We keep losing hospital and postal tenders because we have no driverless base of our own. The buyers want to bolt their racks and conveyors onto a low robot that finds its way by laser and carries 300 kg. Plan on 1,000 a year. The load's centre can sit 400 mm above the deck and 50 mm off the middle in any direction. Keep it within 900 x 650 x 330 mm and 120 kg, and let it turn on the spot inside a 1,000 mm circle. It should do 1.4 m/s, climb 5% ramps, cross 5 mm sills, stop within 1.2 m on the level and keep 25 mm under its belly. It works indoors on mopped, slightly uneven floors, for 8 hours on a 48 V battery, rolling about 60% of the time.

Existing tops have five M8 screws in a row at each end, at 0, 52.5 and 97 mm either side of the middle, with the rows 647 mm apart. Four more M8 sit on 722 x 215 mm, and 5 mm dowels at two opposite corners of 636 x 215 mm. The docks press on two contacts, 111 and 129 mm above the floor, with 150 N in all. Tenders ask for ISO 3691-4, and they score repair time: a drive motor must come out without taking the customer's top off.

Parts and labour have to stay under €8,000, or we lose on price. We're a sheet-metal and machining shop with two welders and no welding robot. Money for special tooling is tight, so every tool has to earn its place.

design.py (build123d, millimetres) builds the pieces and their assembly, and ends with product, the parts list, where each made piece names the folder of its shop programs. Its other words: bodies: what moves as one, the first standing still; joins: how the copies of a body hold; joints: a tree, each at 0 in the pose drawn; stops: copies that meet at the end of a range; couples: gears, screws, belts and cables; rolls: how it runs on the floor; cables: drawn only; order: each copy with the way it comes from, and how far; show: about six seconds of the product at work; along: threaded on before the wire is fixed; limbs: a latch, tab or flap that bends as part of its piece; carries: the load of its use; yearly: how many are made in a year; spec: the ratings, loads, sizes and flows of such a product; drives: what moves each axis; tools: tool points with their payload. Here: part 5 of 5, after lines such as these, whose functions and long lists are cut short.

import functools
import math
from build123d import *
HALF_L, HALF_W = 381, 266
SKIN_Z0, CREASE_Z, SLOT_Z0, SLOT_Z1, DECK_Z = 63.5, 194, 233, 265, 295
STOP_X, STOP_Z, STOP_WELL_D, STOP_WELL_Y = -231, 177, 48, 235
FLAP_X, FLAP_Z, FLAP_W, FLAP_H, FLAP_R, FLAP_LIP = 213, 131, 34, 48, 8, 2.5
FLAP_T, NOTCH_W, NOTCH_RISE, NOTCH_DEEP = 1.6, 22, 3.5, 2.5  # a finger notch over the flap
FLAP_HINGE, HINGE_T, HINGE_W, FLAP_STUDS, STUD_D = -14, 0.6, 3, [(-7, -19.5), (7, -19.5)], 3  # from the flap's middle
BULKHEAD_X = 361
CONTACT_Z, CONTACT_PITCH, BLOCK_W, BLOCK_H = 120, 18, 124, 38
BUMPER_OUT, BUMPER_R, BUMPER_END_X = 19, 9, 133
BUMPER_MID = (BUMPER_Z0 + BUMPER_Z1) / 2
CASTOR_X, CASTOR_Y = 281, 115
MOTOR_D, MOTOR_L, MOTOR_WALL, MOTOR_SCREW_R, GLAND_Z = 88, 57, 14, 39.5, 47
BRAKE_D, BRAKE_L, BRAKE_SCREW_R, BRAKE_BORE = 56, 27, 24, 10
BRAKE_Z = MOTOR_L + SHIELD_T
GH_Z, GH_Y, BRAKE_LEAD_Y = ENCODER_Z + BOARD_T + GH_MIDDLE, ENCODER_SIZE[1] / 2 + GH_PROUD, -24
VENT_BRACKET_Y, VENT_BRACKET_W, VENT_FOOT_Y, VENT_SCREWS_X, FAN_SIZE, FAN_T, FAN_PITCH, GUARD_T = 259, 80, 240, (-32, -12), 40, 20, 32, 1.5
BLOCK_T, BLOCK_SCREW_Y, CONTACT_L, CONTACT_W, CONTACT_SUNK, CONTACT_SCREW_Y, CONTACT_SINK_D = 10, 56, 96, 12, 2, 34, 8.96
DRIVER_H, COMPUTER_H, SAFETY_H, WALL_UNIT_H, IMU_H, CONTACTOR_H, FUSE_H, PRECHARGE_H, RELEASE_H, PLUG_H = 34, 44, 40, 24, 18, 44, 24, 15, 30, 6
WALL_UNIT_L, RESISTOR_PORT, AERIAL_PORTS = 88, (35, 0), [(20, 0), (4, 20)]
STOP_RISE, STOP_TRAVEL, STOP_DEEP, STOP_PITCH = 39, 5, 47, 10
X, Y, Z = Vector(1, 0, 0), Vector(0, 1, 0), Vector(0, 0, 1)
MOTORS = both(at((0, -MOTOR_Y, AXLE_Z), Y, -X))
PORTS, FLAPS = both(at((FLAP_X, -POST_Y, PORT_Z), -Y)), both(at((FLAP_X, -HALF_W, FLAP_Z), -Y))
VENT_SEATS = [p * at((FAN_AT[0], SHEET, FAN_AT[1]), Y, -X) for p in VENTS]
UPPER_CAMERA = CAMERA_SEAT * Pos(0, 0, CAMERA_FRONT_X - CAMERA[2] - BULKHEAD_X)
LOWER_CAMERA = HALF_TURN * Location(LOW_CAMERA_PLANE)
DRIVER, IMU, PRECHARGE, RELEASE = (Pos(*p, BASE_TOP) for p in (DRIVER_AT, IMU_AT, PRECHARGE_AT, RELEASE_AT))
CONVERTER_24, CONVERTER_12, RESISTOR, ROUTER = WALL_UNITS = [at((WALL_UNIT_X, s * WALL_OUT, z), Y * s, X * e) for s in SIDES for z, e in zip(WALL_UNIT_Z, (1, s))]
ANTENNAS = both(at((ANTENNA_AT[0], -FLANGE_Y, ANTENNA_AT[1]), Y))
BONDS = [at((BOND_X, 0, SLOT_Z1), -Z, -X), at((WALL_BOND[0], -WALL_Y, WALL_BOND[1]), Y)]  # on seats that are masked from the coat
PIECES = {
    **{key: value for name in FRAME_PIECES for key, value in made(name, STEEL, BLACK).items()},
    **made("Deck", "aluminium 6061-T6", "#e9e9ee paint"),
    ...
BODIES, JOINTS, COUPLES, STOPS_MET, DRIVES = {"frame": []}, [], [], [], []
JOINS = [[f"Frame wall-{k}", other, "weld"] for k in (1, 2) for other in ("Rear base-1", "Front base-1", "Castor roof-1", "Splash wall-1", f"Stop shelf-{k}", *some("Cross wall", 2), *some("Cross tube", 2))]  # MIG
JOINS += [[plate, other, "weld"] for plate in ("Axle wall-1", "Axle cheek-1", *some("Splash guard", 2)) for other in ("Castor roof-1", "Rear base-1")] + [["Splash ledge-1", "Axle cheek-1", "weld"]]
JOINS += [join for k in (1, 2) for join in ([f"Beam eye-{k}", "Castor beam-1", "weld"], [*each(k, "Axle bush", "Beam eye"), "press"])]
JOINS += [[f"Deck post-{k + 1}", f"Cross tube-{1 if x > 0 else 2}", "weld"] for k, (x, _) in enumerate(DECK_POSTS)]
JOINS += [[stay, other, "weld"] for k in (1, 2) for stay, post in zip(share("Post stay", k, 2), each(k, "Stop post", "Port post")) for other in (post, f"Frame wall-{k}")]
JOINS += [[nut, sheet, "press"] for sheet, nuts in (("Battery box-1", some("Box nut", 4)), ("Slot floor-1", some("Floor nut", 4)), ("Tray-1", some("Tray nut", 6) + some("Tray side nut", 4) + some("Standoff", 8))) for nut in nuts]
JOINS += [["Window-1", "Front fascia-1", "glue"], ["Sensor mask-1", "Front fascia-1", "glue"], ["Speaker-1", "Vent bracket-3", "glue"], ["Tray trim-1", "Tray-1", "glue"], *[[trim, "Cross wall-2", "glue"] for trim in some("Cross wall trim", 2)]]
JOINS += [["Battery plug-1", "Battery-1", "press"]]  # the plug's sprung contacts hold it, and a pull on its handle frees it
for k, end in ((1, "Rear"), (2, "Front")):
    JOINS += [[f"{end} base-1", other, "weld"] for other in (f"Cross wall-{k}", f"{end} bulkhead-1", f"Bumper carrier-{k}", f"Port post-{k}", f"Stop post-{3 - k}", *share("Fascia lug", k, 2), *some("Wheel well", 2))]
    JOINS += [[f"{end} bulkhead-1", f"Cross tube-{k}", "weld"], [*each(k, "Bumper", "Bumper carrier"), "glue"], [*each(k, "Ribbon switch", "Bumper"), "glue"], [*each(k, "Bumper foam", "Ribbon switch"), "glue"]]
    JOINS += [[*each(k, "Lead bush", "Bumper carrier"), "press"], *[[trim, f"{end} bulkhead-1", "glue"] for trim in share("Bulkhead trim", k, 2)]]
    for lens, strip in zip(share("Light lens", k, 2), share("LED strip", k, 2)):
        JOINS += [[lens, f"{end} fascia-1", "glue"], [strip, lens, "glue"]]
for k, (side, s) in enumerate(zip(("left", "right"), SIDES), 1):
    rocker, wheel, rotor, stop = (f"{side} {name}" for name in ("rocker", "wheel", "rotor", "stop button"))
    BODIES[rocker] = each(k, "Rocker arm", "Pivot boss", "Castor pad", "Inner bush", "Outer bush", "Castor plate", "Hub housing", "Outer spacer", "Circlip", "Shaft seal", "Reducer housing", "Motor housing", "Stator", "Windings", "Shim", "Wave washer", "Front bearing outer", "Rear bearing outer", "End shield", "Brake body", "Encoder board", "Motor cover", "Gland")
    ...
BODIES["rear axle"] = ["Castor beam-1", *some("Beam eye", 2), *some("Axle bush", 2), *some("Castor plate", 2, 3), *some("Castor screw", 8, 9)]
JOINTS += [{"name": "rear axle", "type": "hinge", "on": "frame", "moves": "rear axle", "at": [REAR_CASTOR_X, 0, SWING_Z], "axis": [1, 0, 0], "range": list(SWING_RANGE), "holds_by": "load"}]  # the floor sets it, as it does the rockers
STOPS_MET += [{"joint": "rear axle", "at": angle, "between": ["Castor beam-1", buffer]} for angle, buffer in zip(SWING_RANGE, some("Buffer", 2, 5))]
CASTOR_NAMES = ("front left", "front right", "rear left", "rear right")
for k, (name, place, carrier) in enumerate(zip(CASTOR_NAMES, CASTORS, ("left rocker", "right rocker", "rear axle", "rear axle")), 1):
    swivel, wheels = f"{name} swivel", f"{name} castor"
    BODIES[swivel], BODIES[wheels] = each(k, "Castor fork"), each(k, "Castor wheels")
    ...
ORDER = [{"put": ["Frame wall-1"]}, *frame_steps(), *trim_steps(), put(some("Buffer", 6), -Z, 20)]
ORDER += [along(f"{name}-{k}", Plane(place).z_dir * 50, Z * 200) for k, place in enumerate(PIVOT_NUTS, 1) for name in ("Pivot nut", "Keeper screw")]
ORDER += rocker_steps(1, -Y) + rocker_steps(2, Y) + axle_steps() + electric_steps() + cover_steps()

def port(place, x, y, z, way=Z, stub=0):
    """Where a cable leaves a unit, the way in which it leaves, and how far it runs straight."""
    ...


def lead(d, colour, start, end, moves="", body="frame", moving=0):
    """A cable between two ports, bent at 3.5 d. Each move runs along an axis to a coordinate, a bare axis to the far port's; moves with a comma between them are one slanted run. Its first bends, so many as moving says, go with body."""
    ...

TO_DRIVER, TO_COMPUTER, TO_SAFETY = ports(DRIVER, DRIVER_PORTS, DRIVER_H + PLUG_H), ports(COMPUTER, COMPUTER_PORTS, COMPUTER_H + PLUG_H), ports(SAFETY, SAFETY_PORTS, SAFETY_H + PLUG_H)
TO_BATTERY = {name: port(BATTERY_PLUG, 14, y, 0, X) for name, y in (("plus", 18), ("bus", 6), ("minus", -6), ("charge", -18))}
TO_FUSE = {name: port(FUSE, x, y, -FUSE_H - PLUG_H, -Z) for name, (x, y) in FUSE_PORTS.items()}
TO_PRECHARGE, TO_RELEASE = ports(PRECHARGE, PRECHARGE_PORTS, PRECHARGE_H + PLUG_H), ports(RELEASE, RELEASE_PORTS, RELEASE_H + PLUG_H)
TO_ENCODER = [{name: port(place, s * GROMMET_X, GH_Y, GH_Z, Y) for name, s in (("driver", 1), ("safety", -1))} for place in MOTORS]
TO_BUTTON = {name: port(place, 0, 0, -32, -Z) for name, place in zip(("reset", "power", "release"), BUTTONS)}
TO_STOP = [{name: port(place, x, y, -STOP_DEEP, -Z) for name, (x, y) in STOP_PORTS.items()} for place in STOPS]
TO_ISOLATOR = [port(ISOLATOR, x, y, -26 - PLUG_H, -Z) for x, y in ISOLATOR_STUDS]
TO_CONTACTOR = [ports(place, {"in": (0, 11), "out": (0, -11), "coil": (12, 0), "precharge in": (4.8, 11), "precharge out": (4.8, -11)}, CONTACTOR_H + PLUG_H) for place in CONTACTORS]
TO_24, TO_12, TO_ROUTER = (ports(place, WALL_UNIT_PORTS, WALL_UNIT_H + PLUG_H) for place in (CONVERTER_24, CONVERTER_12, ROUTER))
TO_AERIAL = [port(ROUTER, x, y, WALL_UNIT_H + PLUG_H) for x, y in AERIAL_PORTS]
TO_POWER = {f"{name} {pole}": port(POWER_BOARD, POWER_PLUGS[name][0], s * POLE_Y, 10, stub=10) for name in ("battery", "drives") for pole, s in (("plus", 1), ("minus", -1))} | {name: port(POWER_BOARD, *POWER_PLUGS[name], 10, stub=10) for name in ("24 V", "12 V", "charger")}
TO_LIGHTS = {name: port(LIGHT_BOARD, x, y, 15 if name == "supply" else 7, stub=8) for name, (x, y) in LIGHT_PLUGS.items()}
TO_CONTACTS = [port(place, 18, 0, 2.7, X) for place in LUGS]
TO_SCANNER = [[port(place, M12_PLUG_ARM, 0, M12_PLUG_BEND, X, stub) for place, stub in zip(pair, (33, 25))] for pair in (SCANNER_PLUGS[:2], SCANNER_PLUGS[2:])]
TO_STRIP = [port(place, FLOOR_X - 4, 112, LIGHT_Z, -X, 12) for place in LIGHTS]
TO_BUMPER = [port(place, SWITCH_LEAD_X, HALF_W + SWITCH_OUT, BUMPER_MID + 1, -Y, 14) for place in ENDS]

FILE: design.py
# Rails
#   48 V, 50 A: battery, main fuse, isolator, power board (10 mm2 on M5 lugs). From the board: drives, 18 A rated and held to 40 A by their driver, through both contactors in series; converters, 5 A and 3 A fuses.
#   Precharge: contactor 2 closes first and fills the driver's 2 mF through 47 ohm, at 1.2 A; contactor 1 bridges the resistor 0.5 s later, across 0.3 V.
#   48 V, 15 A charging: contacts, charge contactor, 20 A fuse in the main fuse's block (4 mm2); or socket (2.5 mm2), then on the power board an ideal diode, which keeps its pins dead, and a 20 A fuse.
#   24 V, 6 A from its converter: safety controller (scanners, contactor coils, the release unit's trickle charge, the driver's logic and brakes) and light board (light bars, fans, speaker).
#   12 V, 6 A from its converter: computer (5 V by USB to both cameras and the inertial unit) and router.
#   The electronics take 70 W, and travel 94 W more: on the move for 60% of the time, nine tenths of the battery's 1150 Wh last 8.2 h.
# Who drives or reads what; the cores of one cable are drawn as one
#   Motors (10 A, 28 A peak): servo driver, a three-core cable each. Encoders' angle (5 V) and brakes (24 V, 0.4 A): servo driver, one cable a side to the encoder board, whose third plug takes the brake.
#   The loops over the motors are long enough to lower a rocker out of the frame with its cables on.
#   Encoders' two A/B channels: safety controller, a second cable a side with four RS-422 pairs. A pair whose lines are not opposite, as after a loose plug or a cut, trips it as a stop button does.
#   It picks the scanners' fields by speed and direction; with the least field, at a dock, it allows 0.1 m/s, from which the robot stops in 7 mm, within the bumper's travel.
#   Scanners' safety outputs: safety controller, which asks a stop of category 1. The motors brake; only at standstill is their torque cut, and the brakes close. The contactors stay closed.
#   Stop buttons, bumpers, overspeed or a stop that is too slow: safety controller, which at once drops both contactors and the driver's enable, so that the brakes close, until the reset button is pressed.
#   Brake release, for pushing the robot with its battery flat or isolated: the release unit's reserve feeds both brakes through the key switch, its own cut-off relay and a third contact of each stop button, all in series.
#   Nothing latches: the brakes close as soon as the key is let go or a stop button is struck. While the safety controller has power, it also opens the cut-off relay at a bumper's touch or above 0.3 m/s.
#   Release unit's contact and charging socket's pilot loop: safety controller, which keeps the drives off while the brakes are released or a charger is plugged in.
#   Fans, light bars and speaker: light board. Scanners' data, cameras, inertial unit, battery's bus and power button: computer.
CABLES = [
    lead(6, "orange", port(MOTORS[0], 0, 30, GLAND_Z, Y), TO_DRIVER["left motor"], "z174 y-142 x-44 z108 y-74 x y", "left rocker", 1),  # left motor
    lead(6, "orange", port(MOTORS[1], 0, 30, GLAND_Z, Y), TO_DRIVER["right motor"], "z174 y z126 x", "right rocker", 1),  # right motor
    lead(4.5, "green", TO_ENCODER[0]["driver"], TO_DRIVER["left encoder"], "z154 y-98 x-46 y-57 z108 x-128 y x", "left rocker", 1),  # left encoder and brake
    lead(4.5, "green", TO_ENCODER[1]["driver"], TO_DRIVER["right encoder"], "z154 y90 x-38 z114 y20 x y", "right rocker", 1),  # right encoder and brake
    lead(4.5, "yellow", TO_ENCODER[0]["safety"], TO_SAFETY["left encoder"], "z154 y-104 x-50 z224 x y", "left rocker", 1),  # left wheel's speed
    lead(4.5, "yellow", TO_ENCODER[1]["safety"], TO_SAFETY["right encoder"], "z154 y90 z192 y38 z252 x z216 y", "right rocker", 1),  # right wheel's speed
    *[lead(2, "grey", port(place, 0, BRAKE_LEAD_Y, BRAKE_Z + BRAKE_L), port(place, 0, -GH_Y, GH_Z, -Y), "y", f"{side} rocker", 2) for place, side in zip(MOTORS, ("left", "right"))],  # brakes
    lead(6, "red", TO_CONTACTOR[1]["out"], TO_CONTACTOR[0]["in"], "z118 y"),  # contactor to contactor
    lead(6, "red", TO_CONTACTOR[0]["out"], TO_DRIVER["plus"], "z118 y"),  # contactor to driver
    lead(2, "red", TO_CONTACTOR[0]["precharge in"], TO_PRECHARGE["in"], "z108 x,y"),  # precharge, across contactor 1
    lead(2, "red", TO_CONTACTOR[0]["precharge out"], TO_PRECHARGE["out"], "z108 x,y"),
    lead(6, "red", TO_POWER["drives plus"], TO_CONTACTOR[1]["in"], "z202 y178 x y"),  # power board to contactor
    lead(6, "black", TO_POWER["drives minus"], TO_DRIVER["minus"], "z206 x z144 y"),  # driver's minus
    lead(6, "red", TO_BATTERY["plus"], TO_FUSE["battery"], "x248 y62 x302 z214 y z"),  # battery to main fuse
    lead(6, "red", TO_FUSE["load"], TO_ISOLATOR[0], "x294 z214 y z"),  # main fuse to isolator
    lead(6, "red", TO_ISOLATOR[1], TO_POWER["battery plus"], "x300 z206 y174 x-104 y x"),  # isolator to power board
    lead(6, "black", TO_BATTERY["minus"], TO_POWER["battery minus"], "x324 y176 z218 x-104 z162 x z206 y"),  # battery's minus
    lead(4, "red", TO_CONTACTS[1], TO_CONTACTOR[2]["out"], "y0 x z192 y"),  # upper charging contact
    lead(4, "red", TO_CONTACTOR[2]["in"], TO_FUSE["charge"], "z192 x264 z134 y10 x314 y z"),  # charge contactor to main fuse
    lead(4, "black", TO_CONTACTS[0], TO_BATTERY["charge"], "y10 z144 x316 z186 y z"),  # lower charging contact
    lead(6, "black", port(PORTS[0], -2.5, 0, -28, -Z), TO_POWER["charger"], "y-172 z206 x16 y x"),  # charging socket
    lead(3, "yellow", port(PORTS[0], 4, 0, -28, -Z), TO_SAFETY["charging socket"], "y-200 z186 x30 y-60 z218 x y"),  # its pilot loop
    lead(5, "black", TO_POWER["24 V"], TO_24["in"], "z200 x18 y-176 x74 y-216 x z"),  # 48 V to the 24 V converter
    lead(5, "black", TO_POWER["12 V"], TO_12["in"], "z204 y74 x10 y-222 x z"),  # 48 V to the 12 V converter
    lead(5, "white", TO_DRIVER["resistor"], port(RESISTOR, *RESISTOR_PORT, WALL_UNIT_H + PLUG_H), "z114 x-28 z194 x18 y170 z130 x y216 z"),  # braking resistor
    lead(4, "blue", TO_24["a"], TO_SAFETY["supply"], "y-226 z200 x6 y-56 x z232 y"),  # 24 V to the safety controller
    lead(4, "blue", TO_24["b"], TO_LIGHTS["supply"], "y-228 z204 x4 y x"),  # 24 V to the light board
    lead(4, "blue", TO_12["a"], TO_COMPUTER["supply"], "y-258 z206 x y-140 z238 y"),  # 12 V to the computer
    lead(4, "blue", TO_12["b"], TO_ROUTER["in"], "y-226 z194 y-194 x24 y212 x z"),  # 12 V to the router
    lead(4.5, "yellow", TO_SCANNER[0][0], TO_SAFETY["rear scanner"], "x220 x198,z212 x-92 y z248 x"),  # rear scanner: supply, safety outputs and field selection
    lead(4.5, "green", TO_SCANNER[0][1], TO_COMPUTER["rear scanner"], "x-98 y z248 x"),  # rear scanner: Ethernet
    lead(4.5, "yellow", TO_SCANNER[1][0], TO_SAFETY["front scanner"], "x z152 y212 z210 y120 z246 y"),  # front scanner: supply, safety outputs and field selection
    lead(4.5, "green", TO_SCANNER[1][1], TO_COMPUTER["front scanner"], "x-176 y124 x-212 z250 x y"),  # front scanner: Ethernet
    lead(4, "yellow", TO_STOP[0]["safety"], TO_SAFETY["left stop"], "y-170 z216 x y"),  # left stop button
    lead(4, "yellow", TO_STOP[1]["safety"], TO_SAFETY["right stop"], "y170 x258 y216 z212 y184 x-50 z180 y z216 x"),  # right stop button
    lead(3, "yellow", TO_BUMPER[0], TO_SAFETY["rear bumper"], "y192 x162 z176 x-48 y26 x z212 y"),  # rear bumper
    lead(3, "yellow", TO_BUMPER[1], TO_SAFETY["front bumper"], "y-226 x-140 z212 y-46 x y"),  # front bumper
    lead(4, "yellow", TO_DRIVER["enable"], TO_SAFETY["driver"], "z134 x-230 z180 y-52 x-186 z216 y x"),  # driver's enable and 24 V
    lead(3, "yellow", TO_CONTACTOR[0]["coil"], TO_SAFETY["contactor 1"], "z138 x-194 z212 x y"),  # contactor 1: coil and mirror contact
    lead(3, "yellow", TO_CONTACTOR[1]["coil"], TO_SAFETY["contactor 2"], "z118 x-190 z212 x y"),  # contactor 2: coil and mirror contact
    lead(3, "yellow", TO_CONTACTOR[2]["coil"], TO_SAFETY["charge contactor"], "z196 x274 y152 z172 x-84 z212 x y"),  # charge contactor: coil and mirror contact
    lead(3, "yellow", TO_BUTTON["reset"], TO_SAFETY["reset"], "x324 z154 y-104 x286 z180 y-174 x218 y-198 x16 y-146 x-44 y-50 x z210 y"),  # reset button
    lead(3, "grey", TO_BUTTON["power"], TO_COMPUTER["power"], "x280 y-156 z206 y-182 x12 z182 y-154 x z216 y"),  # power button
    lead(3, "grey", TO_BUTTON["release"], TO_RELEASE["key"], "x280 z166 x252 y148 x-186 y z142 x"),  # brake release: the key switch, first in the chain

    lead(3, "grey", TO_RELEASE["out"], TO_STOP[0]["release in"], "z136 x-192 z204 x-222 y-140 x-192 y-172 z166 x z"),  # brake release: on to the left stop button's third contact
    lead(3, "grey", TO_STOP[0]["release out"], TO_STOP[1]["release in"], "y-170 x-266 z222 x-42 z174 y146 x280 y174 z150 x z"),  # brake release: on to the right stop button's third contact
    lead(3, "grey", TO_STOP[1]["release out"], TO_DRIVER["release"], "y174 x212 y200 z224 x-186 z200 y104 z144 x y"),  # brake release: on to the brakes, by the driver's release input
    lead(3, "yellow", TO_RELEASE["safety"], TO_SAFETY["release"], "z94 y72 x z210 y"),  # release unit's trickle charge, monitoring contact and cut-off relay
    lead(4, "green", TO_SAFETY["computer"], TO_COMPUTER["safety"], "z244 x-124 y x"),  # safety controller's Ethernet
    lead(4, "green", TO_ROUTER["a"], TO_COMPUTER["router"], "y226 z180 y194 x-44 y0 z220 x y"),  # router's Ethernet
    lead(4, "green", port(PORTS[1], 0, 0, -28, -Z), TO_ROUTER["b"], "y200 x-180 y258 z198 x z"),  # service socket
    lead(3.5, "purple", TO_DRIVER["bus"], TO_COMPUTER["driver"], "z146 x-244 z174 x-216 z222 x y"),  # driver's CAN bus
    lead(3.5, "purple", TO_BATTERY["bus"], TO_COMPUTER["battery"], "x252 y34 x308 z208 y182 x-38 z180 y z218 x"),  # battery's CAN bus
    lead(3.5, "purple", TO_LIGHTS["bus"], TO_COMPUTER["lights"], "z192 y58 x-122 z224 y x"),  # light board's CAN bus
    lead(4, "black", port(UPPER_CAMERA, 0, 0, -8, -Z), TO_COMPUTER["camera"], "x-298 y-86 x-216 z228 x-166 y x"),  # depth camera
    lead(4, "black", port(LOWER_CAMERA, 0, 0, -8, -Z, 6), TO_COMPUTER["low camera"], "x-314 z168 x-216 y-60 z216 x z252 y-96 z220 y"),  # low camera
    lead(3, "black", port(IMU, 0, 0, IMU_H + PLUG_H), TO_COMPUTER["imu"], "z140 x-176 z222 x y"),  # inertial unit
    lead(2.5, "grey", TO_STRIP[0], TO_LIGHTS["strip 1"], "x312 z208 y186 x-46 z188 y156 x y"),  # rear right light bar
    lead(2.5, "grey", TO_STRIP[1], TO_LIGHTS["strip 2"], "x342 y-168 z130 x198 y-188 z208 x22 z188 y x"),  # rear left light bar
    lead(2.5, "grey", TO_STRIP[2], TO_LIGHTS["strip 3"], "x-336 z188 y x"),  # front left light bar
    lead(2.5, "grey", TO_STRIP[3], TO_LIGHTS["strip 4"], "x-228 z192 y x"),  # front right light bar
    lead(2.5, "grey", port(VENT_SEATS[0], 8, FAN_SIZE / 2, 14, Y), TO_LIGHTS["fan 1"], "z166 y-202 x18 z186 y46 x y"),  # left fan
    lead(2.5, "grey", port(VENT_SEATS[1], 8, FAN_SIZE / 2, 14, Y), TO_LIGHTS["fan 2"], "z168 x z200 y"),  # right fan
    lead(2.5, "grey", port(VENT_SEATS[2], 0, 0, 5.5), TO_LIGHTS["speaker"], "y200 x52 z184 x-32 y88 x y"),  # speaker
    lead(2, "black", port(ANTENNAS[0], 0, 0, 3.2), TO_AERIAL[0], "y-194 z190 x26 y208 x z"),  # left aerial
    lead(2, "black", port(ANTENNAS[1], 0, 0, 3.2), TO_AERIAL[1], "y192 x y208 z"),  # right aerial
    lead(3, "green", port(BONDS[0], 18, 0, 2.7, X), port(BONDS[1], 18, 0, 2.7, X), "x-144 y-116 x-38 z y"),  # deck's bond
]

LIMBS = [{"name": f"{side} flap", "of": f"Port flap-{k}", "box": [[-FLAP_W, FLAP_HINGE, -FLAP_W], [FLAP_W, FLAP_H, FLAP_W]], "at": list((place * Pos(0, FLAP_HINGE, FLAP_T - HINGE_T / 2)).position), "axis": list(Plane(place).x_dir), "range": [0, 120]}
         for k, (side, place) in enumerate(zip(("left", "right"), FLAPS), 1)]
SWIVELS = [f"{name} swivel" for name in CASTOR_NAMES]
LOADS = [
    {"joint": "left wheel", "newton_metres": 48},  # the drive's peak
    {"on": "Bumper-2", "newtons": 1300, "way": [1, 0, 0], "at": [-HALF_L - BUMPER_OUT, CASTOR_Y, BUMPER_MID]},  # both drives at their peak against an obstacle
    {"on": "Stop body-1", "newtons": 250, "way": [0, 1, 0], "at": [STOP_X, -STOP_WELL_Y - 11, STOP_Z]},  # a hand's blow
    {"on": "Contact block-1", "newtons": 150, "way": [-1, 0, 0], "at": [BULKHEAD_X + BLOCK_T, 0, CONTACT_Z]},  # the dock's plungers
]

product = {
    "name": "Autonomous transport robot base, 300 kg",
    "yearly": 1000,
    "pieces": PIECES,
    "bodies": BODIES,
    "joins": JOINS,
    "joints": JOINTS,
    "stops": STOPS_MET,
    "limbs": LIMBS,
    "couples": COUPLES,
    "drives": DRIVES,
    "tools": [{"on": "Deck-1", "at": [0, 0, DECK_Z], "payload_kg": 300}],
    "carries": [{"on": ["Deck-1"], "newtons": 2943}],
    "rolls": {"along": [-1, 0, 0], "wheels": [["left wheel", "Tyre-1"], ["right wheel", "Tyre-2"], *[[f"{name} castor", f"Castor wheels-{k}"] for k, name in enumerate(CASTOR_NAMES, 1)]]},
    "cables": CABLES,
    "order": ORDER,
    "show": [
        {"light": True, "seconds": 0.5},
        {"move": {"roll": 900}, "seconds": 2.2},
        {"move": {name: 180 for name in SWIVELS}, "seconds": 0.8},
        {"move": {"roll": 0}, "seconds": 2.2},
        {"move": {"left stop button": STOP_TRAVEL}, "seconds": 0.4},
    ],
    "spec": {"size": [800, 573, DECK_Z], "grams": 100000, "volts": 48, "run_hours": 8, "loads": LOADS},
}
